Subject: powered skate for our machine-moving fleet

We rent lifting and moving gear to crews who shift machine tools. They want a battery-powered, radio-controlled skate that carries one end of a machine and pulls the rest along on our unpowered skates. We would take 400 a year. They get thrown into vans, dragged over chips and coolant, and handed to people who skip the instructions.

It must carry 15 t and move machines of 30 t in all over level concrete at 4 m/min or more, without marking the floor. Aisles are tight, so it must turn on the spot under full load. Our unpowered skates have their load face 187 mm above the floor, and this one must match. Machine feet are 100 to 120 mm wide, set down centrally, and must not slide off in the direction of travel. The bed often overhangs, sometimes only 40 mm above the underside of the foot.

Keep it within 850 x 800 mm and 200 kg, so four people can lift it onto a pallet. It should run on our 48 V system at a rated 2,400 W, drive a 30 t machine for 1.5 hours per charge, and recharge overnight from our 12 A chargers.

A lost radio signal must stop and brake it. If the battery or electronics die under a machine, the crew must get moving again without jacking the machine up.

We are aiming at a purchase price below 9,000 euros. We understand you have a general machining and fabrication shop, with the usual outside suppliers for castings, forgings, plastics, gears, heat treatment, electronics and coatings.

## Design

**What 15 t and a tight aisle ask for**

1. **Load cases.** The payload is 147 kN. With about 150 kg of skate, each of four rollers carries 37.2 kN. At a rolling resistance of 0.03, cautious against the 0.02 I expect, a 30 t machine needs 294 kN x 0.03 = 8.8 kN of pull. Turning on the spot is harder, because the rollers must scrub sideways. That case sizes the drive.

**Steering without a steering mechanism**

2. **Two driven sides.** A steered axle needs an actuator and swing room under a 187 mm load face. I fix all four rollers and run left and right at different speeds. This saves a mechanism, which the price needs, but costs torque.

3. **Short wheelbase.** The axles stand 77 mm either side of the middle, and the rollers' contacts about 265 mm from the centre. A side then needs 74.4 kN x 67.5 mm x (friction x 77/265 + 0.02): 830 N m at a friction of 0.5 and 1,270 N m at 0.8. The price of the short base is that the load must sit centrally.

4. **One gearmotor a side.** Four motors double the drivers and leads, and hub motors lose because bearings fill the rollers' bores. One 1,000 W motor per side, with a 125:1 planetary gearhead, turns an 18-tooth pinion between two 34-tooth roller gears.
   - Rated: 3.18 N m x 125 x 34/18 x 0.85 = 640 N m a side, or 19 kN of pull from both.
   - Peak: 1,500 N m at the drivers' current limit, which covers a short turn.
   - Speed: 3,000 rpm / 236 = 12.7 rpm, or 5.4 m/min. The control board is to cap the motors at 2,500 rpm, or 4.5 m/min, to spare the battery.
   - The gearhead gives 350 N m rated and 850 N m peak. The peak turn asks 1,500 x 18/34 = 794 N m.

**Fitting everything under 187 mm**

5. **Rollers.** They are 135 mm in diameter. At 150 mm they would leave 2 mm under the side covers. Steel rollers would mark the floor, so the treads are polyurethane, 21.5 mm thick. Pressure is 37.2 kN / (135 x 104 mm) = 2.6 N/mm² of projected area. Five grooves key each tread to its core against the scrub.

6. **Gear and roller core in one.** Both are one piece of case-hardened 16MnCr5. In a turn at 0.8 friction each mesh carries 635 N m / 51 mm = 12.5 kN. Flank stress is 190 x 2.5 x 0.9 x √(12,450/(40 x 54) x 1.53) = 1,270 N/mm², against about 1,500 for endurance, before load factors. A double-row taper unit takes the side thrust, and a roller bearing floats on the axle.

7. **A turntable that turns freely.** The skate has to turn beneath the machine. A plain sliding disc at a friction of 0.15 would resist with 147 kN x 0.15 x 0.1125 m = 2.5 kN m, about half of what the drives give at rated torque. A needle thrust bearing 7 mm high avoids that, and its static rating is 1,300 kN. A phenolic ring 0.44 mm under the table keeps dirt out and props a load near the rim.

8. **Table thickness.** A central 100 mm foot bends the disc over the needles. On a support 225 mm across, the moment is about 23,600 N mm per mm. At a plain 20 mm, less a groove, that gives 6 x 23,600 / 19.1² = 388 N/mm², over S355's yield of 345. A boss inside the bearing makes it 27 mm thick, or 24.5 mm over the pivot's seat: 6 x 23,600 / 24.5² = 236 N/mm². The boss hangs in a well in the top plate, so it costs no height.

9. **Stops.** They stand 30 mm high, under the 40 mm overhang, with faces 93 and 69 mm from the centre. The block is screwed from above, because its screws lie over the needles. The bar is screwed from below through the boss.

**A chassis of flat plates**

10. **Welded, not cast.** A casting needs a pattern and cores for three bays, and the same boring afterwards. At 400 a year, laser-cut S355 needs no tooling. Inner walls are 19.05 mm thick because they take the rollers' side force; outer and end walls are 12.7 mm. Two ribs stiffen the 19.05 mm top plate under the bearing.

**A battery that can leave while the machine stays**

11. **Separate box.** The gearmotors fill the centre bay, so the 48 V, 40 Ah pack cannot go there. A sheet-steel box on two castors hooks to the front wall and pitches 6 degrees with the floor, so within that range the payload stays off the castors.

12. **Rescue.** The box top is 164 mm high. Pull two detent pins, lift the box 15 mm, draw it out up to 250 mm on its leads' loops and unplug it. Fit another box, or release both brakes with a 6 mm hexagon key and tow.

13. **Hard use.** The control panel is recessed 11 mm, and the end walls stand 15 mm inside the lid, so lamps and sockets don't lead in a knock. Four ring handles hang close to the sides.

**Power, signals and stopping**

14. Battery current passes a 63 A fuse and a contactor to two bought drivers. The receiver's stop contact feeds the contactor and both driver enables with no software between. Without current, spring brakes close: 2 N m x 125 x 34/18 = 472 N m a side, before losses.

15. Each motor has one 14 mm lead with a keyed plug. The rear motor's lead passes through arches in the ribs. Two-pole board plugs at 48 V and 12 V are of different series, so they can't be swapped. Charging uses its own 15 A fuse and 2.5 mm² leads.

**Making**

- Walls, ribs, lugs and flat covers: laser-cut. Axle seats are bored before welding; the top plate's bearing seats are milled after it.
- Box and belly cover: laser-cut and bent, with one inside radius for each sheet thickness.
- Turntable, axles, pivot and spacers: turned. Stop block: milled.
- Gears: turned, hobbed and hardened, with the bearing bore ground last. The core lies below the tooth roots so the hob can run out.
- Treads: moulded on the cores, then turned true.
- Bought: gearmotors, bearings, drivers, battery, radio, castors, latches and hinges.

**Assembly and service**

1. Weld the chassis on mandrels through the axle seats, mill the top and coat it.
2. Fit bush, thrust bearing, slide ring and turntable; fix the retainer from below.
3. Lift in the gearmotors, the left one first, because the right one will cover the clip for its lead. Drive their screws through holes in the outer walls, then plug in the pinions.
4. Raise each roller into mesh, swing up the handle and push the axle in from outside. Its head covers the driver holes. Rollers come out the same way.
5. Grease the teeth, then fit belly and side covers.
6. Equip the box, plug in the motors, hook it on and pin it.

**Check against the brief**

- 15 t carried: to be tested. The table holds in the sum above. The gears have room for load factors of (1,500/1,270)² = 1.4 in all, which are still to be worked out; the welded frame needs a load test.
- 30 t moved: met, 19 kN against 8.8 kN.
- 4 m/min: met, 4.5 with the control board's cap.
- Floor marking: to be tested.
- Turning on the spot at 15 t: missed on floors that grip well. At 0.5 friction the peak torque covers a short turn. At 0.8 I estimate the taper units just past their static rating and frame corners past yield, and above about 0.95 it stalls, so crews should turn while rolling. Many won't, so before release the taper units need a higher static rating and the frame corners more steel, both for the side force at which the drives stall, 37.2 kN x 0.95 x 253/265 = 34 kN a roller, at a cost in weight and money. Still to be worked out are which taper unit bears that, and whether it fits the rollers' 68 mm bore, and how much steel the corners need and where it fits beside the gearmotors. Whether any of their floors grip harder than 0.95 is a question for the buyer.
- Load face 187 mm: met unloaded; how far the treads settle under 15 t is to be tested.
- Feet of 100 to 120 mm: met; a central foot may be 138 mm wide. Holding a foot that slides against the stops is to be tested. A 100 mm foot against the block sits 43 mm off centre and puts 58 kN on each roller of one axle, for which treads, axles and bearings must be calculated.
- 40 mm overhang: met, stops 30 mm.
- 850 x 800 mm: met, 730 x 702 mm over latches and handle lugs, with the handles hanging.
- 200 kg: estimated at 150 kg, possibly 170, without the steel that the frame corners still need; to be weighed with it. Lifting by four isn't shown: the box hangs ahead of the handles, so the front pair bears most. If its share proves too great, the handles must move forward.
- 48 V, 2,400 W: met, 50 A x 48 V.
- 1.5 hours: to be tested. At the motors' full 5.4 m/min, a resistance of 0.02 and 60 % efficiency, 530 W / 0.6 = 880 W, so 1,920 Wh would last 2.2 hours; at 0.03 it would last only about 1.45. The control board is therefore to cap the speed at 4.5 m/min: 8.8 kN x 0.075 m/s / 0.6 = 1,100 W, or 1.7 hours at 0.03.
- Overnight charge: met, 40 Ah / 12 A = 3.3 hours plus taper.
- Lost signal: provided for, to be tested. The aerial sits in a steel wall, so range needs a trial too.
- Dead unit freed without jacking: provided for; reaching the rear brake's key hole under a low bed is to be tested.
- Chips and coolant: to be tested; the gear teeth run open and need regular grease, and a shield below them if one fits. The fan's bare grilles need filters.
- Thrown into vans: not shown; the latches stand 17 mm proud of the box front and need a guard, then a drop test.
- 9,000 euros: not costed; parts and shop hours must be priced before release. Two motors, no steering actuator and untooled plate serve it.

Other weak spots: there is no rocker, so an uneven floor overloads some rollers. If one gear takes a side's whole peak torque, its flanks exceed their endurance limit. How unevenly rollers and gears can share their loads needs a calculation, and a rocker or wider gears if they can't bear it. Kerb impacts and battery straps under a hard pull at a handle also need tests. The model doesn't yet have the speed cap, the latch guards, the grille filters, the higher-rated taper units or the extra steel in the frame corners.

design.py (build123d, millimetres) builds the pieces and their assembly, and ends with product, the parts list, where each made piece names the folder of its shop programs. Its other words: bodies: what moves as one, the first standing still; joins: how the copies of a body hold; joints: a tree, each at 0 in the pose drawn; after: joints that move first; holds_by: the pair that keeps a setting, or hand, or load; flexible: thin and springy; stops: copies that meet at the end of a range; couples: gears, screws, belts and cables; followers: pushed along until they touch; rolls: how it runs on the floor; cables: drawn only; order: each copy with the way it comes from, and how far; show: about six seconds of the product at work; set: formed after fitting; slack: loose by nature, but captive; along: threaded on before the wire is fixed; pushed: stays until it is moved on; carries: the load of its use; yearly: how many are made in a year; spec: the ratings, loads, sizes and flows of such a product; drives: what moves each axis; tools: tool points with their payload; tolerances: datums, sizes and fits that matter, by piece. Part 1 of 3:

FILE: design.py
"""Battery-powered machinery skate: a welded load chassis on four driven rollers, a turntable, and a hooked-on battery box."""
import math

from build123d import *


# ---- Chassis ----
WIDTH = 650  # over the side covers, and over the box
LENGTH = 408  # over the front and rear walls
WALL = 12.7
WALL_TOP = 152
WALL_CORNER = 46  # lower edge of the walls at the four corners
BELLY, BELLY_END = 22, 194  # lower edge of the front and rear walls, and where it starts to rise
END_X = 328  # the front and rear walls stand proud of the side walls for the weld
OUTER_X = 322  # outside of a side wall
BAY = 155  # clear width of a roller bay
BAY_X = OUTER_X - WALL - BAY
INNER_T = 19.05  # the inner walls take the side force of steering
CENTRE_X = BAY_X - INNER_T
INSIDE_Y = LENGTH / 2 - WALL
WELD_GAP = 0.1
SIDE_BOTTOM = 42  # lower edge of a side wall between the axles
LOBE_BOTTOM, LOBE_W, LOBE_RAMP = 33, 44, 22  # the wall reaches lower round each axle
TOP_W, TOP_T, TOP_Z = 400, 19.05, 165
TOP_UNDER = TOP_Z - TOP_T
TAB_W, TAB_PLAY = 246, 0.2  # a tab of each end wall locates the top plate
TENON_Z, TENON_H, TENON_L = 90, 40, 8  # the inner walls stand in slots of the end walls, plug-welded and dressed
CROSS_T, CROSS_H, CROSS_Y = INNER_T, 31, 80  # two ribs stiffen the plate under the thrust bearing
ARCH_H, ARCH_R = 9, 32  # in each rib, over the rear motor's lead
SHEET = 1.9
COVER_W = 124
COVER_SCREW_X = (211, 313)
COVER_SCREW_Y = LENGTH / 2 - WALL / 2
KEEL, BELLY_FLAT, BELLY_RAMP = 12, 135, 12  # the belly cover's floor, its level half length, and the angle at which its ends rise
BELLY_SCREW_X, BELLY_SCREW_UP = BAY_X - INNER_T / 2, (16, 44)  # along each ramp, where the heads stay above the floor of the cover
BELLY_X = BAY_X - 3  # the cover ends on the inner walls, 5 short of the gears
EDGE_TAP, EDGE_DRILL = 11, 14  # depths of the cover screws' holes
CLEAR = {3: 3.4, 4: 4.5, 5: 5.5, 8: 9, 10: 11, 12: 13.5}  # clearance holes to ISO 273
PITCH = {3: 0.5, 4: 0.7, 5: 0.8, 8: 1.25, 10: 1.5, 12: 1.75}

# ---- Handles and hitch ----
HANDLE_D = 14.287
HANDLE_W, HANDLE_H, HANDLE_R = 140, 84, 29  # on the bar's centre line
HANDLE_BUTT = 0.6  # the ring's ends meet between the lugs, where they are butt-welded
HANDLE_Y, HANDLE_Z, HANDLE_OFF = 96, 124, 10
LUG_T, LUG_PITCH, LUG_OUT, LUG_ROOT, LUG_NOSE, LUG_SLOT = 7.94, 68, 29, 44, 17, 15
HITCH_X, HITCH_Z, HITCH_OFF = 255, 92, 16
HITCH_PIN, HITCH_PLAY, HITCH_NOSE, HITCH_SPAN = 12.7, 0.4, 11, 13.8
HITCH_PIN_L = HITCH_SPAN + 2 * LUG_T - 3  # plug-welded short of the lugs' faces, so a hook finds no seat beside them
HOOK_TOP, HOOK_GAP, HOOK_FINGER, HOOK_LIFT = 20, 2, 8, 15  # the lift is less than the headroom under a load
HEEL, HEEL_GAP = 42, 4.5  # a heel this far below the pin bears on the front wall when the box hangs
PAD_SIZE, PAD_T, PAD_X, PAD_Z = (70, 80), 4.76, 275, 82  # it spreads a hook's moment to the box's floor and end wall
KEEPER_D, KEEPER_GRIP, KEEPER_HOLE, KEEPER_RING, KEEPER_EYE = 6, 30, 6.2, 25, 7.25  # a detent pin over each hook
KEEPER_Z, KEEPER_NOSE = HOOK_TOP + 1 + KEEPER_D / 2, 8  # above the hitch pin
HITCH_SWING = 6  # degrees each way, until a hook meets the front wall

# ---- Rollers and gears ----
ROLLER_D, ROLLER_W = 135, 108
AXLE_Y, AXLE_Z = 77, ROLLER_D / 2  # a short wheelbase: the rollers scrub sideways to steer
CORE_D, TREAD_EDGE = 92, 2  # the core lies under the teeth's roots, so the hob runs out over it
KEY_GROOVES, KEY_PITCH, KEY_W, KEY_DEEP = 5, 20, 6, 1.5  # they key the tread to the core against the scrub
MODULE, PINION_TEETH, GEAR_TEETH, BACKLASH = 3, 18, 34, 0.15
PINION_Z = AXLE_Z + 12.5  # the pinion stands between the rollers, 78 from either axle
GEAR_X, GEAR_FACE, GEAR_GAP = BAY_X + 2, 40, 3  # the flanks bear 1260 N/mm2 in a loaded turn
GEAR_W = GEAR_FACE + GEAR_GAP
CORE_X, GEAR_L = GEAR_X + GEAR_W, GEAR_W + ROLLER_W
BEARING_D, BEARING_SPLIT = 68, 52  # outside of both bearings, and between their rings
BEARING_SEAT = 67.97  # 68 N7: the outer rings turn under load
TAPER_BORE, TAPER_W, TAPER_AT = 35, 48, 6  # a double-row taper roller unit takes the thrust of steering
BEARING_BORE, BEARING_W, BEARING_INSET = 40, 38, 0.5  # NNF 5008, its outer ring 37 wide; its inner ring floats on the axle
RIB_W, RIB_H, RIB_PLAY = 4, 1.5, 0.1
LONG_SPACER, SPACER_D, SPACER_BORE = 53, 67.8, 62  # between the outer rings
BEARING_AT = TAPER_AT + TAPER_W + LONG_SPACER
CLIP_AT = BEARING_AT + BEARING_W - 2 * BEARING_INSET
CLIP_GROOVE_D, CLIP_GROOVE_W, CLIP_T = 71, 2.65, 2.5  # DIN 472 68 x 2.5
SHORT_SPACER = GEAR_X + TAPER_AT - BAY_X  # from the inner wall to the taper unit
COLLAR_D, COLLAR_BORE, COLLAR_RIM_D, COLLAR_RIM = 46, 35.2, 51, 2.5  # its rim holds it captive
LIP_BORE, LIP_T, RECESS_BORE = COLLAR_D + 0.6, 3, 56  # the gear's lip centres it for the axle
AXLE_D, AXLE_NOSE_D = 39.98, 34.98  # 40 g6 and 35 g6
AXLE_HOLE = 40.2  # in the outer wall, with room for the welding jig
AXLE_HEAD_D, AXLE_HEAD_H, AXLE_HEAD_X = 64, 4.5, OUTER_X + 0.5  # the head stands clear: only shoulder and screw set the axle
AXLE_SEAT, AXLE_SCREW_L = 8, 180  # a blind seat in the inner wall, whose floor is tapped for the screw
AXLE_L = AXLE_HEAD_X - BAY_X + AXLE_SEAT - 1
AXLE_STEP = AXLE_HEAD_X - GEAR_X - TAPER_AT - TAPER_W  # from the head to the shoulder that clamps the taper unit
AXLE_SCREW_X = CENTRE_X - 2 + AXLE_SCREW_L  # under its head; its tip ends in the open, beside the gearhead
AXLE_SINK_D, AXLE_SINK = 20, AXLE_HEAD_X + AXLE_HEAD_H - AXLE_SCREW_X
PINION_FACE, PINION_X = GEAR_FACE + 1, GEAR_X - 0.5
PULLER_TAP, PULLER_DRILL = 17, 22  # an M10 thread in its end draws it out again
NECK_D, NECK_L, NECK_FILLET = 34, 22, 3  # the hob runs out here
SPLINE_MODULE, SPLINE_TEETH, SPLINE_PLAY, SPLINE_L = 1.25, 30, 0.1, 35  # an involute spline of full depth, to the gearhead's drawing
SPLINE_D, SPLINE_BORE = SPLINE_MODULE * (SPLINE_TEETH + 2), SPLINE_MODULE * (SPLINE_TEETH - 2)
SNAP_D, SNAP_WIRE, SNAP_AT, SNAP_GROOVE_D, SNAP_GROOVE_W = 37.5, 2.5, 4.5, 29.8, 3  # DIN 7993 B35, from the spline's end
SNAP_ARC, SNAP_CONE = 320, 30  # its gap lets it close into the groove, on a cone of this half angle, at a pull of about 400 N
SNAP_GROOVE_AT = SNAP_AT + (SNAP_GROOVE_W - SNAP_WIRE) / 2
SNAP_NOSE_D, SNAP_LEAD_IN = 36, 1.5  # the spline is turned down ahead of the groove, so the ring goes on without taking a set
SNAP_NOSE_L = SNAP_GROOVE_AT + SNAP_GROOVE_W / 2
LEAD_IN, HUB_FILLET = 0.8, 1

# ---- Gearmotor, bought: z along the output shaft, from the mounting face ----
GEARHEAD_FLANGE, FLANGE_T, DRUM_D, DRUM_L = (136, 126), 18, 124, 65
FIRST_STAGE_D, INPUT_AT = 90, 95
INPUT_W, GEARHEAD_T, MOTOR_AT = 80, 130, (-125, -14)  # the input stage sets the motor aside
GEARHEAD_PILOT, GEARHEAD_SEAT, PILOT_L, OUTPUT_D = 70, 70.06, 6, 55  # the seat has room for what welding draws
BOLT_R, BOLT_ANGLE, BOLT_SINK_D, BOLT_SINK, DRIVER_HOLE = 27.5, 35, 14, 9, 8  # about each axle: the driver's holes lie under its head
DOWEL_D, DOWEL_L, DOWEL_OUT, DOWEL_R = 10, 20, 7, 50
DOWEL_SLOT_W, DOWEL_SLOT_L = 10.1, 11  # radial slots in the inner wall: the pilot centres the gearhead, the dowels only keep it from turning
MOTOR_SQUARE, MOTOR_L, BRAKE_D, BRAKE_L = 80, 113, 76, 40  # the brake sits on the input shaft, opposite the motor
RELEASE_D, RELEASE_L, RELEASE_IN, RELEASE_KEY, KEY_HOLE = 12, 25, 8, 6, 14  # a quarter turn of a hexagon key, through the end wall, holds the brake open
OUTLET_X, OUTLET_D, OUTLET_H = 52, 26, 9  # a swivel outlet with a cord grip, on top of the motor

# ---- Motor leads ----
LEAD_D = 14
LEAD_X, GROMMET_HOLE, GROMMET_BORE = (-59, 59), 40, 32  # the plugs pass the grommets
LEAD_Z = PINION_Z + MOTOR_AT[1] + MOTOR_SQUARE / 2 + OUTLET_H
LEAD_CLIP_R, LEAD_CLIP_ARM, LEAD_CLIP_T, LEAD_RISE_Y = 9.3, 14, 1.6, (52, 22)
LOOP_X, LOOP_Z, LOOP_RETURN = 220, (129, -2), 30  # corners of each lead's loop in the gap, and the angle at which it comes back
LOOP_REACH = 250  # the loops let the box stand this far off while it is plugged in
SOCKET_X, SOCKET_Z, SOCKET_SIZE, SOCKET_AXIS = 24, 32, (34, 26, 28), 16  # on the box's rear wall, with their mouths outward
SOCKET_TAIL, SOCKET_HOLES = (24, 24, 14), 36
PLUG_D, PLUG_L, PLUG_NOSE_D, PLUG_NOSE = 24, 40, 17.8, 16

# ---- Turntable ----
TABLE_D, TABLE_T, TABLE_GAP = 320, 20, 2
TABLE_Z = TOP_Z + TABLE_GAP
TABLE_EDGE = 1.5
GROOVE_FIRST, GROOVE_PITCH, GROOVES, GROOVE_TOOL, GROOVE_DEEP = 26, 10.5, 13, 3.969, 0.9
THRUST_BORE, THRUST_D, THRUST_CAGE, THRUST_WASHER = 200, 250, 5, 1  # AXK 200250 between two AS washers
THRUST_SEAT_D, PLATE_SEAT, TABLE_SEAT = 250.6, 3, 2
BOSS_D, BOSS_H, BOSS_EDGE, BOSS_GAP = 199.4, 7, 4, 1  # the table is 27 thick where it bridges the needles
WELL_DEEP = BOSS_H - TABLE_GAP + BOSS_GAP  # in the top plate, under that boss
SLIDE_D, SLIDE_BORE, SLIDE_T, SLIDE_SEAT, SLIDE_PLAY = 304, 276, 4.76, 1.2, 0.6  # a ring 0.44 under the table: a dam, and a prop for a load at the rim
SKIRT_BORE = 306  # the table's rim hangs down round that ring
DRAIN_D, DRAIN_R, DRAIN_ANGLE = 12, 130.5, 20  # they break into the rim of the bearing's seat
CLAMP_HOLE, CLAMP_R, CLAMP_ANGLES = 6.6, 131, (60, 120)  # under the stop block; they hold the table on the mill
GREASE_ANGLE, GREASE_Z, GREASE_R, GREASE_D, GREASE_DRILL, GREASE_OUT_D, NIPPLE_TAP = 80, 11, 93, 7, 70, 4, 8  # from the far rim to the inside of the needles
BUSH_BORE, BUSH_D, BUSH_TIGHT, BUSH_L = 40, 44, 0.07, 12
PIVOT_D, PIVOT_SPIGOT_D, PIVOT_SPIGOT, PIVOT_SEAT_D, PIVOT_SEAT = 39.8, 23.94, 2, 24, 2.5  # the seat only locates it
PIVOT_BEVEL = 4  # the weld fills it, and is dressed flush
PIVOT_L = TABLE_Z - BOSS_H - TOP_UNDER + 2.5  # a tipped table meets the slide ring before the retainer bears
RETAINER_D = 54
STOP_H = 30
BLOCK_R, BLOCK_CHORD, BLOCK_TIP = 147, 93, 3
BLOCK_SCREW_R, BLOCK_SCREW_ANGLES, BLOCK_SINK_D, BLOCK_SINK = 116, (70, 90, 110), 20, 15
BLOCK_TAP, BLOCK_DRILL = 12.5, 15  # blind, above the needles' track
BAR_L, BAR_T, BAR_Y, BAR_BEVEL = 166, 19.05, -88, (14, 7)
BAR_SCREW_X, BAR_SINK_D, BAR_SINK, BAR_TAP, BAR_DRILL = 36, 18, 12, 18, 22

# ---- Box: y from its rear face, z from the underside of its floor ----
BOX_Y, BOX_Z = -238, 38
BOX_D, BOX_H, BOX_BEVEL = 271, 126, 46
BEND_R = 2
REAR_H, REAR_NOTCH, REAR_FULL = 109, 4, 20
STEP_Y, SHELF_Z, POCKET_X = -197, 31, 252  # the floor steps up over each castor
CHIN = 22  # bevel under the front wall
SLOT_W, SLOT_PAST = SHEET + 2 * WELD_GAP, 8  # a cheek stands in the slot beside each pocket
FRONT_H = 58
RECESS_X, RECESS_D = 145, 11
PANEL_Y = RECESS_D - BOX_D
END_WALL_X = 310
LID_T, LID_R, LID_OVER, LID_LIP, LID_SEAM = 1.52, 1.5, 3, 22, 1
PANEL_Z = 49
LAMP_X, DISPLAY_X, BUTTON_X = 100, -29, 52
LAMP_D, LAMP_H, LAMP_STEM = 22, 7, 20
DISPLAY_SIZE, DISPLAY_CUT, DISPLAY_WINDOW, DISPLAY_DEEP = (70, 37), (66, 33), (44, 23), 16
BUTTON_HOLE = 22.5
FAN_Y, FAN_Z, FAN_S, FAN_T, FAN_PITCH = -77, 75, 60, 15, 50
GRILLE_RADII, GRILLE_SLOT, GRILLE_WEB, GRILLE_WEBS = (16.5, 22.5, 28.5), 3, 2.5, 6
DRIVE_PLUG_Y, DRIVE_PLUG_Z, DRIVE_PLUG_SIZE, DRIVE_PLUG_SCREW = -71, 15.5, (44, 20), (20, 15)
CHARGE_Y, CHARGE_Z, CHARGE_CUT, CHARGE_SCREW = -146, 23, (28, 20), 21
AERIAL_Y, AERIAL_Z, AERIAL_HOLE = -66, 38, 6.5
CASTOR_X, CASTOR_Y, CASTOR_HOLES = 298.5, -243, (38, 30)
CASTOR_D, CASTOR_W, CASTOR_TRAIL, CASTOR_H = 38, 17, 16, BOX_Z + SHELF_Z
CASTOR_TURN = (115, 145)
LATCH_X, LATCH_Z = 216, 44.5  # the lever's pivot
LATCH_W, LATCH_T, LATCH_WIRE, LATCH_TAIL, LATCH_REACH = 32, 1.2, 3, 42, 17
LATCH_PIVOT, LATCH_TOP, LATCH_BAIL, LATCH_THROW = 8.4, 15, 6, 7
LATCH_SCREWS, LATCH_SET = [(-14, -5), (-14, 5)], 3  # slots in its base set the pull
CATCH_RIVETS = [(9.5, -8), (9.5, 8)]
RIVET_D, RIVET_HOLE = 3.2, 3.4
HINGE_X, HINGE_Y, HINGE_Z, HINGE_L, HINGE_T, HINGE_BARREL = (-270, 0, 270), 7.5, 104, 60, 1.5, 8
HINGE_RIVET_X, HINGE_RIVET_Z = (-20, 20), (91, 117)
LID_OPEN = 100  # it leans on the chassis

# ---- Inside the box ----
BATTERY_SIZE, BATTERY_AT = (335, 165, 114), (132.5, -104.5)
MAT_SIZE, MAT_CORNER, MAT_T, MAT_SQUEEZED = (30, BATTERY_SIZE[1] - 14), 6, 3, 2  # one under each strap, which squeezes it by a third
BATTERY_Z = SHEET + MAT_SQUEEZED
BATTERY_LEADS = {"plus": (-178, 100), "left minus": (-166, 80), "right minus": (-166, 98), "socket minus": (-130, 106),
                 "charge plus": (CHARGE_Y, 106), "charge minus": (CHARGE_Y, 84)}
CHARGE_POLES, CHARGE_TERMINAL_D, CHARGE_TERMINAL_H, CHARGE_DEEP = 13, 6, 3, 14  # plus and minus, on the charge socket's back
CHARGE_WIRE, CHARGE_RISE_X = 3.6, -280.5  # single cores of 2.5 mm2, which rise between the end wall and the board
STRAP_X, STRAP_W, STRAP_FOOT, STRAP_HOLE, STRAP_CHANNEL = (60, 205), 30, 18, 11, 2
DRIVER_X, DRIVER_Y, DRIVER_HOLES, DRIVER_FOOT = (-165, -82), -122, (66, 133), 4
DRIVER_SIDES = ["right", "left"]  # each motor lies across the centre bay from its rollers
DRIVER_TERMINALS = {"plus": (-20, -46, 42), "minus": (20, -46, 42), "command": (-28, 48, 42), "U": (-12, 48, 42), "V": (1, 48, 42), "W": (14, 48, 42), "halls": (28, 48, 42)}
CONTACTOR_AT, CONTACTOR_HOLES, CONTACTOR_STUDS, CONTACTOR_H = (-213, -219), 60, 28, 66
FUSE_AT, FUSE_HOLES, FUSE_STUDS, FUSE_H = (-138, -222), 58, 30, 28
BLADES_AT, BLADES_HOLES, BLADE_WAYS, BLADE_TERMINALS, BLADES_H = (-56, -220), 73, (-22.5, -7.5, 7.5, 22.5), 26, 22
RECEIVER_AT, RECEIVER_HOLES = (-252, -30), 62
FOOT_T = 4
BOARD_AT, BOARD_Z, BOARD_SIZE, BOARD_T, BOARD_HOLES, BOARD_CORNER = (-246, -117), 10, (62, 120), 1.6, (52, 110), 3
BOARD_PLUGS = {"supply": (24, -44), "contactor": (24, -31), "right driver": (24, -10), "left driver": (24, 14), "receiver": (24, 38),
               "left lamp": (-24, -42), "right lamp": (-24, -29), "display": (-24, -16), "fan": (-24, 6)}
CLINCH_HOLE, STANDOFF_HOLE = {3: 4.2, 4: 5.4}, 4.2

UP = (Align.CENTER, Align.CENTER, Align.MIN)
DOWN = (Align.CENTER, Align.CENTER, Align.MAX)


def polar(radius, angle):
    return radius * math.cos(math.radians(angle)), radius * math.sin(math.radians(angle))


def grid(pitch, at=(0, 0)):
    return [(at[0] + i * pitch[0] / 2, at[1] + j * pitch[1] / 2) for i in (-1, 1) for j in (-1, 1)]


def pair(pitch, at=(0, 0)):
    return [(at[0] + i * pitch / 2, at[1]) for i in (-1, 1)]


def mirrored(half):
    """A whole outline from its +x half."""
    return half + [(-x, y) for x, y in reversed(half)]


STRAP_SCREWS = [(x, BATTERY_AT[1] + s * (BATTERY_SIZE[1] / 2 + STRAP_HOLE)) for x in STRAP_X for s in (-1, 1)]
FOOT_SCREWS = [p for x in DRIVER_X for p in grid(DRIVER_HOLES, (x, DRIVER_Y))] + pair(CONTACTOR_HOLES, CONTACTOR_AT) + pair(FUSE_HOLES, FUSE_AT) + pair(BLADES_HOLES, BLADES_AT) + pair(RECEIVER_HOLES, RECEIVER_AT)
LEAD_CLIP_SCREW = (OUTLET_X - LEAD_CLIP_ARM, 0)
KEY_HOLE_AT = (CENTRE_X - INPUT_AT + BRAKE_L / 2, PINION_Z + MOTOR_AT[1])
MOTOR_SOCKET_SCREWS = grid((2 * SOCKET_X, SOCKET_HOLES), (0, SOCKET_Z))
CASTOR_SCREWS = [p for s in (-1, 1) for p in grid(CASTOR_HOLES, (s * CASTOR_X, CASTOR_Y))]
LATCH_HOLES = [(s * LATCH_X + across, LATCH_Z + along) for s in (-1, 1) for along, across in LATCH_SCREWS]
CATCH_HOLES = [(s * LATCH_X + across, LATCH_Z + LATCH_REACH + along) for s in (-1, 1) for along, across in CATCH_RIVETS]
HINGE_HOLES_X = [middle + x for middle in HINGE_X for x in HINGE_RIVET_X]
FAN_SCREWS = grid((FAN_PITCH, FAN_PITCH), (FAN_Y, FAN_Z))
SOCKET_SCREWS = pair(2 * DRIVE_PLUG_SCREW[0], (DRIVE_PLUG_Y, DRIVE_PLUG_Z + DRIVE_PLUG_SCREW[1])) + pair(2 * CHARGE_SCREW, (CHARGE_Y, CHARGE_Z))
BLOCK_SCREWS = [polar(BLOCK_SCREW_R, a) for a in BLOCK_SCREW_ANGLES]
BAR_SCREWS = pair(2 * BAR_SCREW_X, (0, BAR_Y + BAR_T / 2))
GEARHEAD_BOLTS = [(s * (AXLE_Y - x), AXLE_Z + y) for s in (-1, 1) for x, y in (polar(BOLT_R, -BOLT_ANGLE), polar(BOLT_R, BOLT_ANGLE))]
GEARHEAD_DOWELS = [(0, PINION_Z + s * DOWEL_R) for s in (-1, 1)]
DRAINS = grid(polar(2 * DRAIN_R, DRAIN_ANGLE))
CLAMP_HOLES = [polar(CLAMP_R, a) for a in CLAMP_ANGLES]
GROOVE_RADII = [GROOVE_FIRST + k * GROOVE_PITCH for k in range(GROOVES)]


def ring(outside, bore, height, edge=0.0):
    with BuildPart() as part:
        Cylinder(outside / 2, height, align=UP)
        Cylinder(bore / 2, height, align=UP, mode=Mode.SUBTRACT)
        if edge:
            chamfer(part.edges().filter_by(GeomType.CIRCLE), edge)
    return part.part


def folded(points, thickness, radius):
    """Section of a bent sheet. The points run along one face; the metal lies to their left."""
    corners = [Vector(*p) for p in points]
    ways = [(b - a).normalized() for a, b in zip(corners, corners[1:])]
    lefts = [Vector(-w.Y, w.X) for w in ways]
    shifts = [lefts[0], *((a + b) / (1 + a.dot(b)) for a, b in zip(lefts, lefts[1:])), lefts[-1]]
    others = [p + s * thickness for p, s in zip(corners, shifts)]
    with BuildSketch() as section:
        with BuildLine():
            Polyline(*corners, *reversed(others), close=True)
        make_face()
        for k, (a, b) in enumerate(zip(ways, ways[1:]), 1):
            inner, outer = (others[k], corners[k]) if a.cross(b).Z > 0 else (corners[k], others[k])
            fillet(section.vertices().sort_by_distance(inner)[0], radius)
            fillet(section.vertices().sort_by_distance(outer)[0], radius + thickness)
    return section.sketch


# ================= Chassis =================

def on_ramp(along):
    """y and z of a place this far up the belly cover's ramp."""
    y, z = polar(along, BELLY_RAMP)
    return BELLY_FLAT + y, KEEL + z


RAMP_L = (INSIDE_Y - WELD_GAP - BELLY_FLAT) / math.cos(math.radians(BELLY_RAMP))
BELLY_SCREWS = [((s * on_ramp(along)[0], on_ramp(along)[1]), polar(1, s * BELLY_RAMP - 90)) for s in (-1, 1) for along in BELLY_SCREW_UP]  # place, and the way its head faces
TENON = [(INSIDE_Y - WELD_GAP, TENON_Z - TENON_H / 2), (INSIDE_Y + TENON_L, TENON_Z - TENON_H / 2), (INSIDE_Y + TENON_L, TENON_Z + TENON_H / 2), (INSIDE_Y - WELD_GAP, TENON_Z + TENON_H / 2)]


def end_wall_plate(cable_holes):
    with BuildPart() as wall:
        with BuildSketch():
            notch = TOP_W / 2 + TAB_PLAY
            ramp = BELLY_END + 2 * (WALL_CORNER - BELLY)
            Polygon(*mirrored([(BELLY_END, BELLY), (ramp, WALL_CORNER), (END_X, WALL_CORNER), (END_X, WALL_TOP), (notch, WALL_TOP), (notch, TOP_UNDER), (TAB_W / 2, TOP_UNDER), (TAB_W / 2, TOP_Z)]), align=None)
            with Locations(*pair(2 * BAY_X - INNER_T, (0, TENON_Z))):
                Rectangle(INNER_T + TAB_PLAY, TENON_H + TAB_PLAY, mode=Mode.SUBTRACT)
            with Locations(KEY_HOLE_AT):
                Circle(KEY_HOLE / 2, mode=Mode.SUBTRACT)  # for the key that releases a brake
            for x in cable_holes:
                with Locations((x, LEAD_Z)):
                    Circle(GROMMET_HOLE / 2, mode=Mode.SUBTRACT)
        extrude(amount=WALL)
        with Locations(*[Plane((s * x, WALL_TOP, WALL / 2), z_dir=(0, 1, 0)) for s in (-1, 1) for x in COVER_SCREW_X]):
            Hole(2, EDGE_DRILL)
    return wall.part


def make_front_wall():
    return end_wall_plate(LEAD_X)


def make_rear_wall():
    return end_wall_plate([])


def make_outer_wall():
    with BuildPart() as wall:
        with BuildSketch():
            near, far, end = AXLE_Y - LOBE_W / 2, AXLE_Y + LOBE_W / 2, INSIDE_Y - WELD_GAP
            Polygon(*mirrored([(near - LOBE_RAMP, SIDE_BOTTOM), (near, LOBE_BOTTOM), (far, LOBE_BOTTOM), (far + LOBE_RAMP, WALL_CORNER), (end, WALL_CORNER), (end, WALL_TOP)]), align=None)
        extrude(amount=WALL)
        with Locations(*[Plane((x, AXLE_Z, 0), z_dir=(0, 0, -1)) for x in (-AXLE_Y, AXLE_Y)]):
            CounterSinkHole(AXLE_HOLE / 2, AXLE_HOLE / 2 + LEAD_IN, counter_sink_angle=90)  # the axles go in from outside
        with Locations(*GEARHEAD_BOLTS):
            Hole(DRIVER_HOLE / 2)
    return wall.part


def make_inner_wall():
    with BuildPart() as wall:
        with BuildSketch():
            Polygon(*mirrored([on_ramp(0), on_ramp(RAMP_L), *TENON, (INSIDE_Y - WELD_GAP, TOP_UNDER)]), align=None)
        extrude(amount=INNER_T)
        with Locations(*[Plane((x, AXLE_Z, 0), z_dir=(0, 0, -1)) for x in (-AXLE_Y, AXLE_Y)]):
            CounterBoreHole(6, TAPER_BORE / 2, AXLE_SEAT)  # 35 H8
        chamfer(wall.edges().filter_by(GeomType.CIRCLE).group_by(Axis.Z)[0], LEAD_IN)
        with Locations(*[Plane((x, y, 0), z_dir=(0, 0, -1)) for x, y in GEARHEAD_BOLTS]):
            CounterBoreHole(CLEAR[8] / 2, BOLT_SINK_D / 2, BOLT_SINK)
        with Locations((0, PINION_Z, INNER_T)):
            CounterSinkHole(GEARHEAD_SEAT / 2, GEARHEAD_SEAT / 2 + LEAD_IN, counter_sink_angle=90)
        with BuildSketch():
            with Locations(*GEARHEAD_DOWELS):
                SlotOverall(DOWEL_SLOT_L, DOWEL_SLOT_W, rotation=90)
        extrude(amount=INNER_T, mode=Mode.SUBTRACT)
        with Locations(*[Plane((*at, INNER_T / 2), z_dir=(*out, 0)) for at, out in BELLY_SCREWS]):
            Hole(2.5, EDGE_DRILL)
    return wall.part


def make_top_plate():
    with BuildPart() as plate:
        with BuildSketch():
            Rectangle(TOP_W, LENGTH)
            with Locations((0, LENGTH / 2), (0, -LENGTH / 2)):
                Rectangle(TAB_W + 2 * TAB_PLAY, 2 * (WALL + WELD_GAP), mode=Mode.SUBTRACT)
        extrude(amount=TOP_T)
        with Locations((0, 0, TOP_T)):
            Hole(THRUST_SEAT_D / 2, PLATE_SEAT)  # the thrust bearing's seat
            Hole(BOSS_D / 2, WELL_DEEP)
        with BuildSketch(Plane.XY.offset(TOP_T)):
            Circle((SLIDE_D + SLIDE_PLAY) / 2)
            Circle((SLIDE_BORE - SLIDE_PLAY) / 2, mode=Mode.SUBTRACT)
        extrude(amount=-SLIDE_SEAT, mode=Mode.SUBTRACT)
        with Locations((0, 0, TOP_T - WELL_DEEP)):
            CounterSinkHole(BUSH_D / 2, BUSH_D / 2 + LEAD_IN, counter_sink_angle=90)  # 44 H7
        with Locations(*DRAINS):
            Hole(DRAIN_D / 2)
        with Locations(LEAD_CLIP_SCREW):
            Hole(2.5)
    return plate.part


def make_cross_rib():
    """It spans from one inner wall to the other, between gearheads and motors."""
    with BuildPart() as rib:
        with BuildSketch():
            Rectangle(2 * (CENTRE_X - WELD_GAP), CROSS_H, align=(Align.CENTER, Align.MIN))
            with Locations((OUTLET_X, ARCH_H - ARCH_R)):
                Circle(ARCH_R, mode=Mode.SUBTRACT)
        extrude(amount=CROSS_T)
    return rib.part


def make_side_cover():
    with BuildPart() as cover:
        with BuildSketch():
            RectangleRounded(COVER_W, LENGTH, 2)
            with Locations(*[(x - (WIDTH - COVER_W) / 2, s * COVER_SCREW_Y) for x in COVER_SCREW_X for s in (-1, 1)]):
                Circle(CLEAR[4] / 2, mode=Mode.SUBTRACT)
        extrude(amount=SHEET)
    return cover.part


def make_belly_cover():
    """It closes the motors' bay, and its ends rise behind the end walls. The rollers' bays stay open below."""
    end, high = on_ramp(RAMP_L - 1)
    with BuildPart() as cover:
        with BuildSketch(Plane.YZ):
            add(folded([(end, high), (BELLY_FLAT, KEEL), (-BELLY_FLAT, KEEL), (-end, high)], SHEET, BEND_R))
        extrude(amount=BELLY_X, both=True)
        with Locations(*[Plane((s * BELLY_SCREW_X, *at), z_dir=(0, *out)) for at, out in BELLY_SCREWS for s in (-1, 1)]):
            Cylinder(CLEAR[5] / 2, 4 * SHEET, mode=Mode.SUBTRACT)
    return cover.part


def make_handle():
    """A ring that hangs from the middle of its upper bar."""
    with BuildPart() as handle:
        with BuildLine():
            path = FilletPolyline((HANDLE_BUTT / 2, 0), (HANDLE_W / 2, 0), (HANDLE_W / 2, -HANDLE_H), (-HANDLE_W / 2, -HANDLE_H), (-HANDLE_W / 2, 0), (-HANDLE_BUTT / 2, 0), radius=HANDLE_R)
        with BuildSketch(Plane.YZ.offset(HANDLE_BUTT / 2)):
            Circle(HANDLE_D / 2)
        sweep(path=path)
    return handle.part


def lug_outline(root, centre, nose):
    """From a root on x = 0 to a round nose."""
    lean = math.atan2(root / 2, -centre) - math.acos(nose / math.hypot(root / 2, centre))
    x, y = centre + nose * math.cos(lean), nose * math.sin(lean)
    with BuildSketch() as outline:
        with BuildLine():
            Polyline((x, y), (0, root / 2), (0, -root / 2), (x, -y))
            ThreePointArc((x, -y), (centre + nose, 0), (x, y))
        make_face()
    return outline.sketch


def make_handle_lug():
    with BuildPart() as lug:
        with BuildSketch():
            add(lug_outline(LUG_ROOT, LUG_OUT - LUG_NOSE, LUG_NOSE))
            SlotCenterToCenter(2 * HANDLE_OFF, LUG_SLOT, mode=Mode.SUBTRACT)  # goes over the closed ring
        extrude(amount=LUG_T)
    return lug.part


def make_hitch_lug():
    top, nose = KEEPER_Z + KEEPER_NOSE, HITCH_OFF + HITCH_NOSE
    with BuildPart() as lug:
        with BuildSketch() as outline:
            Polygon((0, -LUG_ROOT / 2), (nose, -HITCH_NOSE), (nose, 0), (HITCH_OFF + KEEPER_NOSE, top), (0, top), align=None)
            fillet(outline.vertices().filter_by(lambda v: v.X > 0 and v.Y != 0), KEEPER_NOSE - 1)
            with Locations((HITCH_OFF, 0)):
                Circle((HITCH_PIN + HITCH_PLAY) / 2, mode=Mode.SUBTRACT)
            with Locations((HITCH_OFF, KEEPER_Z)):
                Circle(KEEPER_HOLE / 2, mode=Mode.SUBTRACT)
        extrude(amount=LUG_T)
    return lug.part


def make_hitch_pin():
    with BuildPart() as pin:
        Cylinder(HITCH_PIN / 2, HITCH_PIN_L)
    return pin.part


def make_keeper_pin():
    with BuildPart() as pin:
        Cylinder(KEEPER_D / 2, KEEPER_GRIP + 7, align=DOWN)
        chamfer(pin.edges().sort_by(Axis.Z)[0], 0.9)
        Cylinder(5, 2, align=UP)
        Box(3.5, KEEPER_D, 10, align=UP)
        with Locations((0, 0, KEEPER_EYE)):
            Cylinder(1.25, KEEPER_D, rotation=(0, 90, 0), mode=Mode.SUBTRACT)
        with Locations((KEEPER_D / 2 - 0.7, 0, -KEEPER_GRIP - 1.25)):
            Sphere(1.25)  # the sprung ball
    return pin.part


def make_keeper_ring():
    with BuildPart() as loop:
        with Locations((0, 0, KEEPER_EYE + (KEEPER_RING - 1.5) / 2)):
            Torus((KEEPER_RING - 1.5) / 2, 0.75, rotation=(90, 0, 0))
    return loop.part



def gear_outline(teeth, module=MODULE, backlash=BACKLASH, over=0.0):
    """Hobbed involute teeth of 20 degrees, the first one along +x."""
    pitch_r, thick = module * teeth / 2, math.pi * module / 2 - backlash
    base, tip, root = pitch_r * math.cos(math.radians(20)), pitch_r + module + over, pitch_r - 1.25 * module
    involute = lambda r: math.degrees(math.tan(math.acos(base / r)) - math.acos(base / r))
    half = lambda r: math.degrees(thick / 2 / pitch_r) + involute(pitch_r) - involute(max(r, base))
    step = 360 / teeth
    start = root + 0.5 * module
    radii = [start + (tip - start) * k / 5 for k in range(6)]
    foot = half(start) + math.degrees(0.4 * module / root)
    knee = (root + 0.13 * module, half(start) + math.degrees(0.12 * module / root))
    with BuildLine() as tooth:
        for s in (-1, 1):
            Spline(*[polar(r, s * half(r)) for r in radii])
            ThreePointArc(polar(start, s * half(start)), polar(knee[0], s * knee[1]), polar(root, s * foot))
        ThreePointArc(polar(tip, -half(tip)), (tip, 0), polar(tip, half(tip)))
        ThreePointArc(polar(root, foot), polar(root, step / 2), polar(root, step - foot))
    with BuildSketch() as outline:
        make_face([edge.rotate(Axis.Z, k * step) for k in range(teeth) for edge in tooth.edges()])
    return outline.sketch


KEY_Z = [ROLLER_W / 2 + KEY_PITCH * (k - KEY_GROOVES // 2) for k in range(KEY_GROOVES)]


def make_roller_gear():
    """Gear and roller core in one. It holds both bearings, and the tread is moulded on it."""
    with BuildPart() as gear:
        extrude(gear_outline(GEAR_TEETH), amount=GEAR_FACE)
        Cylinder(CORE_D / 2, GEAR_L, align=UP)
        fillet(gear.edges(Select.LAST).filter_by(GeomType.CIRCLE).filter_by_position(Axis.Z, GEAR_FACE - 0.1, GEAR_FACE + 0.1).sort_by(SortBy.LENGTH)[-1], HUB_FILLET)
        with BuildSketch(Plane.XZ):
            with Locations(*[(CORE_D / 2, GEAR_W + z) for z in KEY_Z]):
                Rectangle(2 * KEY_DEEP, KEY_W)
        revolve(axis=Axis.Z, mode=Mode.SUBTRACT)
        for d, z in ((LIP_BORE, 0), (RECESS_BORE, LIP_T), (BEARING_SEAT, TAPER_AT)):
            with Locations((0, 0, z)):
                Cylinder(d / 2, GEAR_L, align=UP, mode=Mode.SUBTRACT)
        chamfer(gear.edges().group_by(Axis.Z)[-1].sort_by(SortBy.RADIUS)[0], LEAD_IN)
        with Locations((0, 0, CLIP_AT)):
            Cylinder(CLIP_GROOVE_D / 2, CLIP_GROOVE_W, align=UP, mode=Mode.SUBTRACT)
    return gear.part


def make_pinion():
    """It plugs into the gearhead's hollow shaft from the roller bay."""
    end = -NECK_L - SPLINE_L
    teeth = end + SNAP_NOSE_L
    with BuildPart() as pinion:
        extrude(gear_outline(PINION_TEETH), amount=PINION_FACE)
        Cylinder(NECK_D / 2, NECK_L, align=DOWN)
        fillet(pinion.edges(Select.LAST).filter_by(GeomType.CIRCLE).filter_by_position(Axis.Z, -0.1, 0.1).sort_by(SortBy.LENGTH)[-1], NECK_FILLET)
        with BuildSketch(Plane.XY.offset(end)):
            add(gear_outline(SPLINE_TEETH, SPLINE_MODULE, SPLINE_PLAY))
        extrude(amount=SPLINE_L)
        with BuildSketch(Plane.XZ):  # the nose, the lead-ins of ring and spline, and the snap ring's groove
            Polygon((SNAP_NOSE_D / 2 - SNAP_LEAD_IN - 1, end - 1), (SPLINE_D / 2 + 1, end - 1), (SPLINE_D / 2 + 1, teeth + LEAD_IN + 1),
                    (SPLINE_D / 2 - LEAD_IN - 1, teeth - 1), (SNAP_NOSE_D / 2, teeth - 1), (SNAP_NOSE_D / 2, end + SNAP_LEAD_IN), align=None)
            with Locations((SNAP_GROOVE_D / 2, end + SNAP_GROOVE_AT)):
                SlotOverall(SPLINE_D / 2, SNAP_GROOVE_W, align=(Align.MIN, Align.CENTER))
        revolve(axis=Axis.Z, mode=Mode.SUBTRACT)
        with Locations((0, 0, PINION_FACE)):
            Hole(5, PULLER_DRILL)
    return pinion.part


def make_pinion_ring():
    with BuildPart() as wire:
        with BuildSketch(Plane.XZ):
            with Locations(((SNAP_D - SNAP_WIRE) / 2, 0)):
                Circle(SNAP_WIRE / 2)
        revolve(axis=Axis.Z, revolution_arc=SNAP_ARC)
    return wire.part


def make_tread():
    with BuildPart() as tread:
        Cylinder(ROLLER_D / 2, ROLLER_W, align=UP)
        chamfer(tread.edges().filter_by(GeomType.CIRCLE), TREAD_EDGE)
        Hole(CORE_D / 2)
        with BuildSketch(Plane.XZ):
            with Locations(*[(CORE_D / 2, z) for z in KEY_Z]):
                Rectangle(2 * KEY_DEEP, KEY_W)
        revolve(axis=Axis.Z)
    return tread.part


def make_axle():
    """Hollow, for the screw that draws its shoulder, the taper unit and the short spacer against the inner wall."""
    with BuildPart() as axle:
        Cylinder(AXLE_D / 2, AXLE_STEP, align=DOWN)
        chamfer(axle.edges().group_by(Axis.Z)[0], 0.3)
        Cylinder(AXLE_NOSE_D / 2, AXLE_L, align=DOWN)
        Cylinder(AXLE_HEAD_D / 2, AXLE_HEAD_H, align=UP)
        chamfer(axle.edges().group_by(Axis.Z)[0] + axle.edges().group_by(Axis.Z)[-1], LEAD_IN)
        with Locations((0, 0, AXLE_HEAD_H)):
            CounterBoreHole(CLEAR[12] / 2, AXLE_SINK_D / 2, AXLE_SINK)
    return axle.part


def make_long_spacer():
    return ring(SPACER_D, SPACER_BORE, LONG_SPACER, 0.3)


def make_short_spacer():
    with BuildPart() as collar:
        Cylinder(COLLAR_D / 2, SHORT_SPACER, align=UP)
        with Locations((0, 0, SHORT_SPACER)):
            Cylinder(COLLAR_RIM_D / 2, COLLAR_RIM, align=DOWN)
            CounterSinkHole(COLLAR_BORE / 2, COLLAR_BORE / 2 + LEAD_IN, counter_sink_angle=90)
    return collar.part


def make_taper_inner_ring():
    return ring(BEARING_SPLIT - 0.2, TAPER_BORE, TAPER_W, 0.5)


def make_taper_outer_ring():
    return ring(BEARING_D, BEARING_SPLIT, TAPER_W, 0.5)


def make_bearing_inner_ring():
    with BuildPart() as inner:
        add(ring(BEARING_SPLIT - 0.2, BEARING_BORE, BEARING_W, 0.8))
        with Locations((0, 0, (BEARING_W - RIB_W - RIB_PLAY) / 2)):
            add(ring(BEARING_D, BEARING_SPLIT - 2 * (RIB_H + RIB_PLAY), RIB_W + RIB_PLAY), mode=Mode.SUBTRACT)
    return inner.part


def make_bearing_outer_ring():
    with BuildPart() as outer:
        add(ring(BEARING_D, BEARING_SPLIT, BEARING_W - 2 * BEARING_INSET, 0.5))
        with Locations((0, 0, (BEARING_W - RIB_W) / 2 - BEARING_INSET)):
            add(ring(BEARING_D, BEARING_SPLIT - 2 * RIB_H, RIB_W))
    return outer.part


def make_circlip():
    with BuildPart() as clip:
        with BuildSketch():
            Circle(CLIP_GROOVE_D / 2)
            with Locations((0, -1.2)):
                Circle(CLIP_GROOVE_D / 2 - 4.9, mode=Mode.SUBTRACT)
            with Locations(*pair(14, (0, -30))):
                Circle(3.6)
                Circle(1.5, mode=Mode.SUBTRACT)  # for the pliers
            Rectangle(8, CLIP_GROOVE_D, align=(Align.CENTER, Align.MAX), mode=Mode.SUBTRACT)
        extrude(amount=CLIP_T)
    return clip.part


SPLINE_END = PINION_X - CENTRE_X - NECK_L - SPLINE_L  # from the gearhead's mounting face
OUTPUT_L = 48


def make_gearhead():
    with BuildPart() as case:
        with BuildSketch():
            RectangleRounded(*GEARHEAD_FLANGE, 20)
        extrude(amount=-FLANGE_T)
        Cylinder(DRUM_D / 2, DRUM_L, align=DOWN)
        Cylinder(FIRST_STAGE_D / 2, INPUT_AT, align=DOWN)
        with BuildSketch(Plane.XY.offset(-INPUT_AT)):
            SlotCenterPoint((MOTOR_AT[0] / 2, MOTOR_AT[1] / 2), MOTOR_AT, INPUT_W)
        extrude(amount=INPUT_AT - GEARHEAD_T)
        Cylinder(GEARHEAD_PILOT / 2 - 0.02, PILOT_L, align=UP)
        chamfer(case.edges().group_by(Axis.Z)[-1], LEAD_IN)
        with Locations((0, 0, PILOT_L)):
            Hole(OUTPUT_D / 2 + 0.05, OUTPUT_L + 0.1)  # the output shaft's bearings and lip seal
        with Locations(*[(x, y - PINION_Z) for x, y in GEARHEAD_BOLTS]):
            Hole(4, FLANGE_T - 0.5)
        with Locations(*[(x, y - PINION_Z) for x, y in GEARHEAD_DOWELS]):
            Hole(DOWEL_D / 2 - 0.015, DOWEL_L - DOWEL_OUT)
    return case.part

def make_output_shaft():
    floor, relief, slope = SPLINE_END - 0.2, SPLINE_D / 2 + 1, math.radians(SNAP_CONE)
    apex = SPLINE_END + SNAP_AT + SNAP_WIRE / 2 / math.sin(slope) + (SNAP_D - SNAP_WIRE) / 2 / math.tan(slope)  # of the cone that the ring lies against
    with BuildPart() as shaft:
        with Locations((0, 0, PILOT_L)):
            Cylinder(OUTPUT_D / 2, OUTPUT_L, align=DOWN)
        with BuildSketch(Plane.XY.offset(floor)):
            add(gear_outline(SPLINE_TEETH, SPLINE_MODULE, 0, SPLINE_MODULE / 4))
            Circle(SPLINE_BORE / 2)
        extrude(amount=OUTPUT_L, mode=Mode.SUBTRACT)
        with BuildSketch(Plane.XZ):  # the snap ring springs out behind the teeth, whose tapered ends close it again under a puller
            Polygon((0, floor), (relief, floor), (relief, apex - relief / math.tan(slope)), (0, apex), align=None)
        revolve(axis=Axis.Z, mode=Mode.SUBTRACT)
        with Locations((0, 0, PILOT_L)):
            Cone(SPLINE_BORE / 2 - 0.5, relief, 4, align=DOWN, mode=Mode.SUBTRACT)  # closes the ring as it goes in
    return shaft.part


RELEASE = Plane((MOTOR_AT[0] - BRAKE_D / 2, MOTOR_AT[1], BRAKE_L / 2 - INPUT_AT), x_dir=(0, 0, 1), z_dir=(-1, 0, 0))
OUTLET = (MOTOR_AT[0], MOTOR_AT[1] + MOTOR_SQUARE / 2 + OUTLET_H, -CENTRE_X - OUTLET_X)


def make_motor():
    with BuildPart() as motor:
        with BuildSketch(Plane.XY.offset(-GEARHEAD_T)) as body:
            with Locations(MOTOR_AT):
                Rectangle(MOTOR_SQUARE, MOTOR_SQUARE)
            chamfer(body.vertices(), 10)
        extrude(amount=-MOTOR_L)
        with Locations((*MOTOR_AT, -GEARHEAD_T)):
            Box(MOTOR_SQUARE, MOTOR_SQUARE, 10, align=DOWN)  # flange
        with Locations(*[(MOTOR_AT[0] + s * MOTOR_SQUARE / 2, MOTOR_AT[1] + y, -GEARHEAD_T - MOTOR_L / 2) for y in range(-24, 25, 12) for s in (-1, 1)]):
            Box(8, 6, MOTOR_L - 36, mode=Mode.SUBTRACT)  # cooling ribs
        with Locations(OUTLET):
            Cylinder(OUTLET_D / 2, 2 * OUTLET_H, rotation=(90, 0, 0))
    return motor.part


def make_motor_brake():
    with BuildPart() as brake:
        with Locations((*MOTOR_AT, -INPUT_AT)):
            Cylinder(BRAKE_D / 2, BRAKE_L, align=UP)
        chamfer(brake.edges().group_by(Axis.Z)[-1], 3)
        with Locations(RELEASE):
            Cylinder(RELEASE_D, 2 * RELEASE_IN)  # the release's bearing
            Cylinder(RELEASE_D / 2 + 0.05, 2 * RELEASE_IN, mode=Mode.SUBTRACT)
    return brake.part


def make_brake_release():
    """The stem of the cam that lifts the brake's armature."""
    with BuildPart() as stem:
        Cylinder(RELEASE_D / 2, RELEASE_IN, align=DOWN)
        Cylinder(RELEASE_D / 2, RELEASE_L, align=UP)
        with Locations((0, 0, RELEASE_L)):
            Cylinder(KEY_HOLE / 2 + 1, RELEASE_L - RELEASE_IN - 0.1, align=DOWN)
        chamfer(stem.edges().group_by(Axis.Z)[-1], LEAD_IN)
        with BuildSketch(Plane.XY.offset(RELEASE_L)):
            RegularPolygon(RELEASE_KEY / 2, 6, major_radius=False)
        extrude(amount=-RELEASE_KEY, mode=Mode.SUBTRACT)
    return stem.part


# ================= Turntable =================

NIPPLE = Plane((*polar(TABLE_D / 2, GREASE_ANGLE), GREASE_Z), x_dir=(0, 0, 1), z_dir=(*polar(1, GREASE_ANGLE), 0))


def make_turntable():
    with BuildPart() as table:
        Cylinder(TABLE_D / 2, TABLE_T, align=UP)
        chamfer(table.edges().group_by(Axis.Z)[-1], TABLE_EDGE)
        with BuildSketch(Plane.XZ):
            with Locations(*[(r, TABLE_T - GROOVE_DEEP + GROOVE_TOOL / 2) for r in GROOVE_RADII]):
                Circle(GROOVE_TOOL / 2)
        revolve(axis=Axis.Z, mode=Mode.SUBTRACT)
        with BuildSketch():  # over thrust bearing and slide ring
            Circle(SKIRT_BORE / 2)
        extrude(amount=TABLE_SEAT, mode=Mode.SUBTRACT)
        with Locations((0, 0, -BOSS_H)):  # the boss also centres the upper washer and the cage
            Cylinder(BOSS_D / 2, BOSS_H + TABLE_SEAT, align=UP)
            chamfer(table.edges().group_by(Axis.Z)[0], BOSS_EDGE)
            Cylinder(PIVOT_SEAT_D / 2, PIVOT_SEAT, align=UP, mode=Mode.SUBTRACT)
        with Locations(*[(x, y, TABLE_T) for x, y in BLOCK_SCREWS]):
            Hole(5, BLOCK_DRILL)
        with Locations(*CLAMP_HOLES):
            Hole(CLAMP_HOLE / 2)
        with Locations(NIPPLE):
            Hole(GREASE_D / 2, GREASE_DRILL)
            Hole(4, NIPPLE_TAP)
        with Locations((*polar(GREASE_R, GREASE_ANGLE), GREASE_Z)):
            Cylinder(GREASE_OUT_D / 2, GREASE_Z + BOSS_H, align=DOWN, mode=Mode.SUBTRACT)
        with Locations(*[Plane((x, y, -BOSS_H), z_dir=(0, 0, -1)) for x, y in BAR_SCREWS]):
            CounterBoreHole(CLEAR[10] / 2, BAR_SINK_D / 2, BAR_SINK)
    return table.part


def make_pivot():
    with BuildPart() as pivot:
        Cylinder(PIVOT_D / 2, PIVOT_L, align=DOWN)
        chamfer(pivot.edges().group_by(Axis.Z)[-1], PIVOT_BEVEL)
        Cylinder(PIVOT_SPIGOT_D / 2, PIVOT_SPIGOT, align=UP)
        chamfer(pivot.edges().group_by(Axis.Z)[-1], 0.3)
        chamfer(pivot.edges().group_by(Axis.Z)[0], 1)
        Hole(5)
    return pivot.part


def make_retainer():
    return ring(RETAINER_D, CLEAR[10], LUG_T)


def make_stop_block():
    with BuildPart() as block:
        with BuildSketch() as segment:
            Circle(BLOCK_R)
            split(bisect_by=Plane.XZ.offset(-BLOCK_CHORD), keep=Keep.BOTTOM)
            fillet(segment.vertices().group_by(Axis.Y)[0], BLOCK_TIP)
        extrude(amount=STOP_H)
        with Locations(*[(x, y, STOP_H) for x, y in BLOCK_SCREWS]):
            CounterBoreHole(CLEAR[10] / 2, BLOCK_SINK_D / 2, BLOCK_SINK)
    return block.part


def make_stop_bar():
    with BuildPart() as bar:
        with BuildSketch():
            Polygon(*mirrored([(BAR_L / 2, 0), (BAR_L / 2, STOP_H - BAR_BEVEL[1]), (BAR_L / 2 - BAR_BEVEL[0], STOP_H)]), align=None)
        extrude(amount=BAR_T)
        with Locations(*[Plane((x, 0, BAR_T / 2), z_dir=(0, -1, 0)) for x, _ in BAR_SCREWS]):
            Hole(5, BAR_DRILL)
    return bar.part


def make_slide_ring():
    return ring(SLIDE_D, SLIDE_BORE, SLIDE_T)


def make_grease_nipple():
    with BuildPart() as nipple:
        with BuildSketch(Plane.XZ):
            Polygon((0, -5.5), (3.4, -5.5), (4, -4.9), (4, 0), (3, 3), (2.45, 4.4), (2.45, 5.8), (3.25, 6.8), (3.25, 7.9), (1.6, 10.5), (0, 10.5), align=None)
        revolve(axis=Axis.Z)
        with BuildSketch():
            RegularPolygon(4.5, 6, major_radius=False)
        extrude(amount=3)
    return nipple.part


def make_thrust_washer():
    return ring(THRUST_D, THRUST_BORE, THRUST_WASHER)


def make_thrust_needles():
    with BuildPart() as cage:
        Cylinder(THRUST_D / 2, THRUST_CAGE - 2)
        Hole(THRUST_BORE / 2)
        with PolarLocations((THRUST_D + THRUST_BORE) / 4, 48):
            Cylinder(THRUST_CAGE / 2, 16, rotation=(0, 90, 0))
    return cage.part


def make_pivot_bush():
    return ring(BUSH_D + BUSH_TIGHT, BUSH_BORE, BUSH_L, 0.5)


# ================= Box =================

TRAY_BACK = [(0, REAR_H), (0, 0)]
TRAY_MIDDLE = [(-BOX_D, CHIN), (CHIN - BOX_D, 0), *reversed(TRAY_BACK)]
TRAY_END = [(SHEET + WELD_GAP - BOX_D, SHELF_Z), (STEP_Y, SHELF_Z), (STEP_Y, 0), *reversed(TRAY_BACK)]
FRONT_PLAN = [(-WIDTH / 2, -BOX_D), (-RECESS_X, -BOX_D), (RECESS_D - RECESS_X, PANEL_Y), (RECESS_X - RECESS_D, PANEL_Y), (RECESS_X, -BOX_D), (WIDTH / 2, -BOX_D)]
FRONT_LOW = CHIN + 1.4  # on the edge of the tray's bevel
PANEL_LOW, PANEL_HIGH = CHIN - RECESS_D + 2.8, BOX_H - BOX_BEVEL + RECESS_D - 3.8
LID_PROFILE = [(LID_OVER, BOX_H - LID_LIP), (LID_OVER, BOX_H), (BOX_BEVEL - BOX_D, BOX_H), (-BOX_D, BOX_H - BOX_BEVEL), (-BOX_D, FRONT_H + LID_SEAM)]
LID_NOTCH_X, LID_NOTCH_D = RECESS_X + 2, RECESS_D - 1


def make_tray():
    with BuildPart() as tray:
        with BuildSketch(Plane.YZ):
            add(folded(TRAY_MIDDLE, SHEET, BEND_R))
        extrude(amount=POCKET_X + SLOT_W, both=True)
        for x in (-WIDTH / 2, POCKET_X + SLOT_W):
            with BuildSketch(Plane.YZ.offset(x)):
                add(folded(TRAY_END, SHEET, BEND_R))
            extrude(amount=WIDTH / 2 - POCKET_X - SLOT_W)
        with Locations(*[(s * (POCKET_X + SLOT_W / 2), STEP_Y + SLOT_PAST, 0) for s in (-1, 1)]):
            Box(SLOT_W, BOX_D, BOX_H, align=(Align.CENTER, Align.MAX, Align.CENTER), mode=Mode.SUBTRACT)
        with Locations((-WIDTH / 2, 0, REAR_FULL), (WIDTH / 2, 0, REAR_FULL)):
            Box(2 * REAR_NOTCH, 4 * SHEET, REAR_H, align=UP, mode=Mode.SUBTRACT)
        for spots, d in ((STRAP_SCREWS + FOOT_SCREWS, CLINCH_HOLE[4]), (grid(BOARD_HOLES, BOARD_AT), STANDOFF_HOLE), (CASTOR_SCREWS, CLEAR[4])):
            with Locations(*spots):
                Hole(d / 2)
        with BuildSketch(Plane.XZ):
            with Locations(*pair(2 * SOCKET_X, (0, SOCKET_Z))):
                Rectangle(SOCKET_TAIL[0] + 0.6, SOCKET_TAIL[1] + 0.6)
            with Locations(*MOTOR_SOCKET_SCREWS):
                Circle(CLINCH_HOLE[3] / 2)
            with Locations(*[(x, HINGE_RIVET_Z[0]) for x in HINGE_HOLES_X]):
                Circle(RIVET_HOLE / 2)
        extrude(amount=SHEET, mode=Mode.SUBTRACT)
    return tray.part


def make_pocket_cheek():
    with BuildPart() as cheek:
        with BuildSketch():
            back, front = STEP_Y + SLOT_PAST - WELD_GAP, SHEET + WELD_GAP - BOX_D
            Polygon((back, 0), (back, SHELF_Z + SHEET), (front, SHELF_Z + SHEET), (front, CHIN - SHEET), (CHIN - BOX_D, 0), align=None)
        extrude(amount=SHEET)
    return cheek.part


def recess_flank():
    """Where the flat of a recess's flank starts and ends, measured from its outer corner."""
    tangent = math.tan(math.radians(22.5))
    return (BEND_R + SHEET) * tangent, RECESS_D * math.sqrt(2) - BEND_R * tangent


def make_box_front():
    start, end = recess_flank()
    with BuildPart() as front:
        with BuildSketch(Plane.XY.offset(PANEL_LOW)):
            add(folded(FRONT_PLAN, SHEET, BEND_R))
        extrude(amount=PANEL_HIGH - PANEL_LOW)
        for s in (-1, 1):
            with BuildSketch(Plane.XZ.offset(BOX_D)):
                with Locations((s * WIDTH / 2, FRONT_H)):
                    Rectangle(WIDTH - 2 * RECESS_X, BOX_H, align=(Align.CENTER, Align.MIN))
                with Locations((s * WIDTH / 2, FRONT_LOW)):
                    Rectangle(WIDTH - 2 * RECESS_X, BOX_H, align=(Align.CENTER, Align.MAX))
                with Locations((s * WIDTH / 2, SHELF_Z)):
                    Rectangle(WIDTH - 2 * (POCKET_X + SLOT_W), BOX_H, align=(Align.CENTER, Align.MAX))
            extrude(amount=2 * SHEET, both=True, mode=Mode.SUBTRACT)
            with BuildSketch(Plane((s * RECESS_X, -BOX_D, 0), x_dir=(-s, 1, 0), z_dir=(1, s, 0))):  # each flank follows the lid above and the bevel below
                Polygon((-5, FRONT_H), (start, FRONT_H), (start, PANEL_HIGH - RECESS_D + 1), (end, PANEL_HIGH), (end, BOX_H), (-5, BOX_H), align=None)
                Polygon((-5, 0), (end, 0), (end, PANEL_LOW), (start, FRONT_LOW), (-5, FRONT_LOW), align=None)
            extrude(amount=3 * SHEET, both=True, mode=Mode.SUBTRACT)
        with BuildSketch(Plane.XZ.offset(-PANEL_Y)):
            with Locations(*pair(2 * LAMP_X, (0, PANEL_Z))):
                Circle(5.2)
            with Locations((BUTTON_X, PANEL_Z)):
                Circle(BUTTON_HOLE / 2)
            with Locations((DISPLAY_X, PANEL_Z)):
                Rectangle(DISPLAY_CUT[0] + 0.4, DISPLAY_CUT[1] + 0.4)
            with Locations(*LATCH_HOLES):
                Circle(CLINCH_HOLE[3] / 2)
        extrude(amount=2 * RECESS_D, both=True, mode=Mode.SUBTRACT)
    return front.part


def box_end_outline():
    """An end wall with its grille; x is the box's y, and y its z."""
    inset, relief = SHEET + WELD_GAP, BEND_R
    top, front, step, shelf = BOX_H - LID_T, inset - BOX_D, STEP_Y + inset, SHELF_Z + inset
    behind = front + LID_SEAM  # the lid rests on the top edge only
    with BuildSketch() as outline:
        Polygon((-inset - relief, inset), (-inset, inset + relief), (-inset, top), (behind + BOX_BEVEL, top), (behind, top - BOX_BEVEL), (behind, FRONT_H),
                (front, FRONT_H - LID_SEAM), (front, shelf), (step, shelf), (step, inset + relief), (step + relief, inset), align=None)
        for r in GRILLE_RADII:
            step = 360 / GRILLE_WEBS
            span = step - math.degrees((GRILLE_WEB + GRILLE_SLOT) / r)
            for k in range(1, GRILLE_WEBS + 1):
                SlotArc(Edge.make_circle(r, Plane((FAN_Y, FAN_Z, 0)), k * step - span / 2, k * step + span / 2), GRILLE_SLOT, mode=Mode.SUBTRACT)
    return outline.sketch
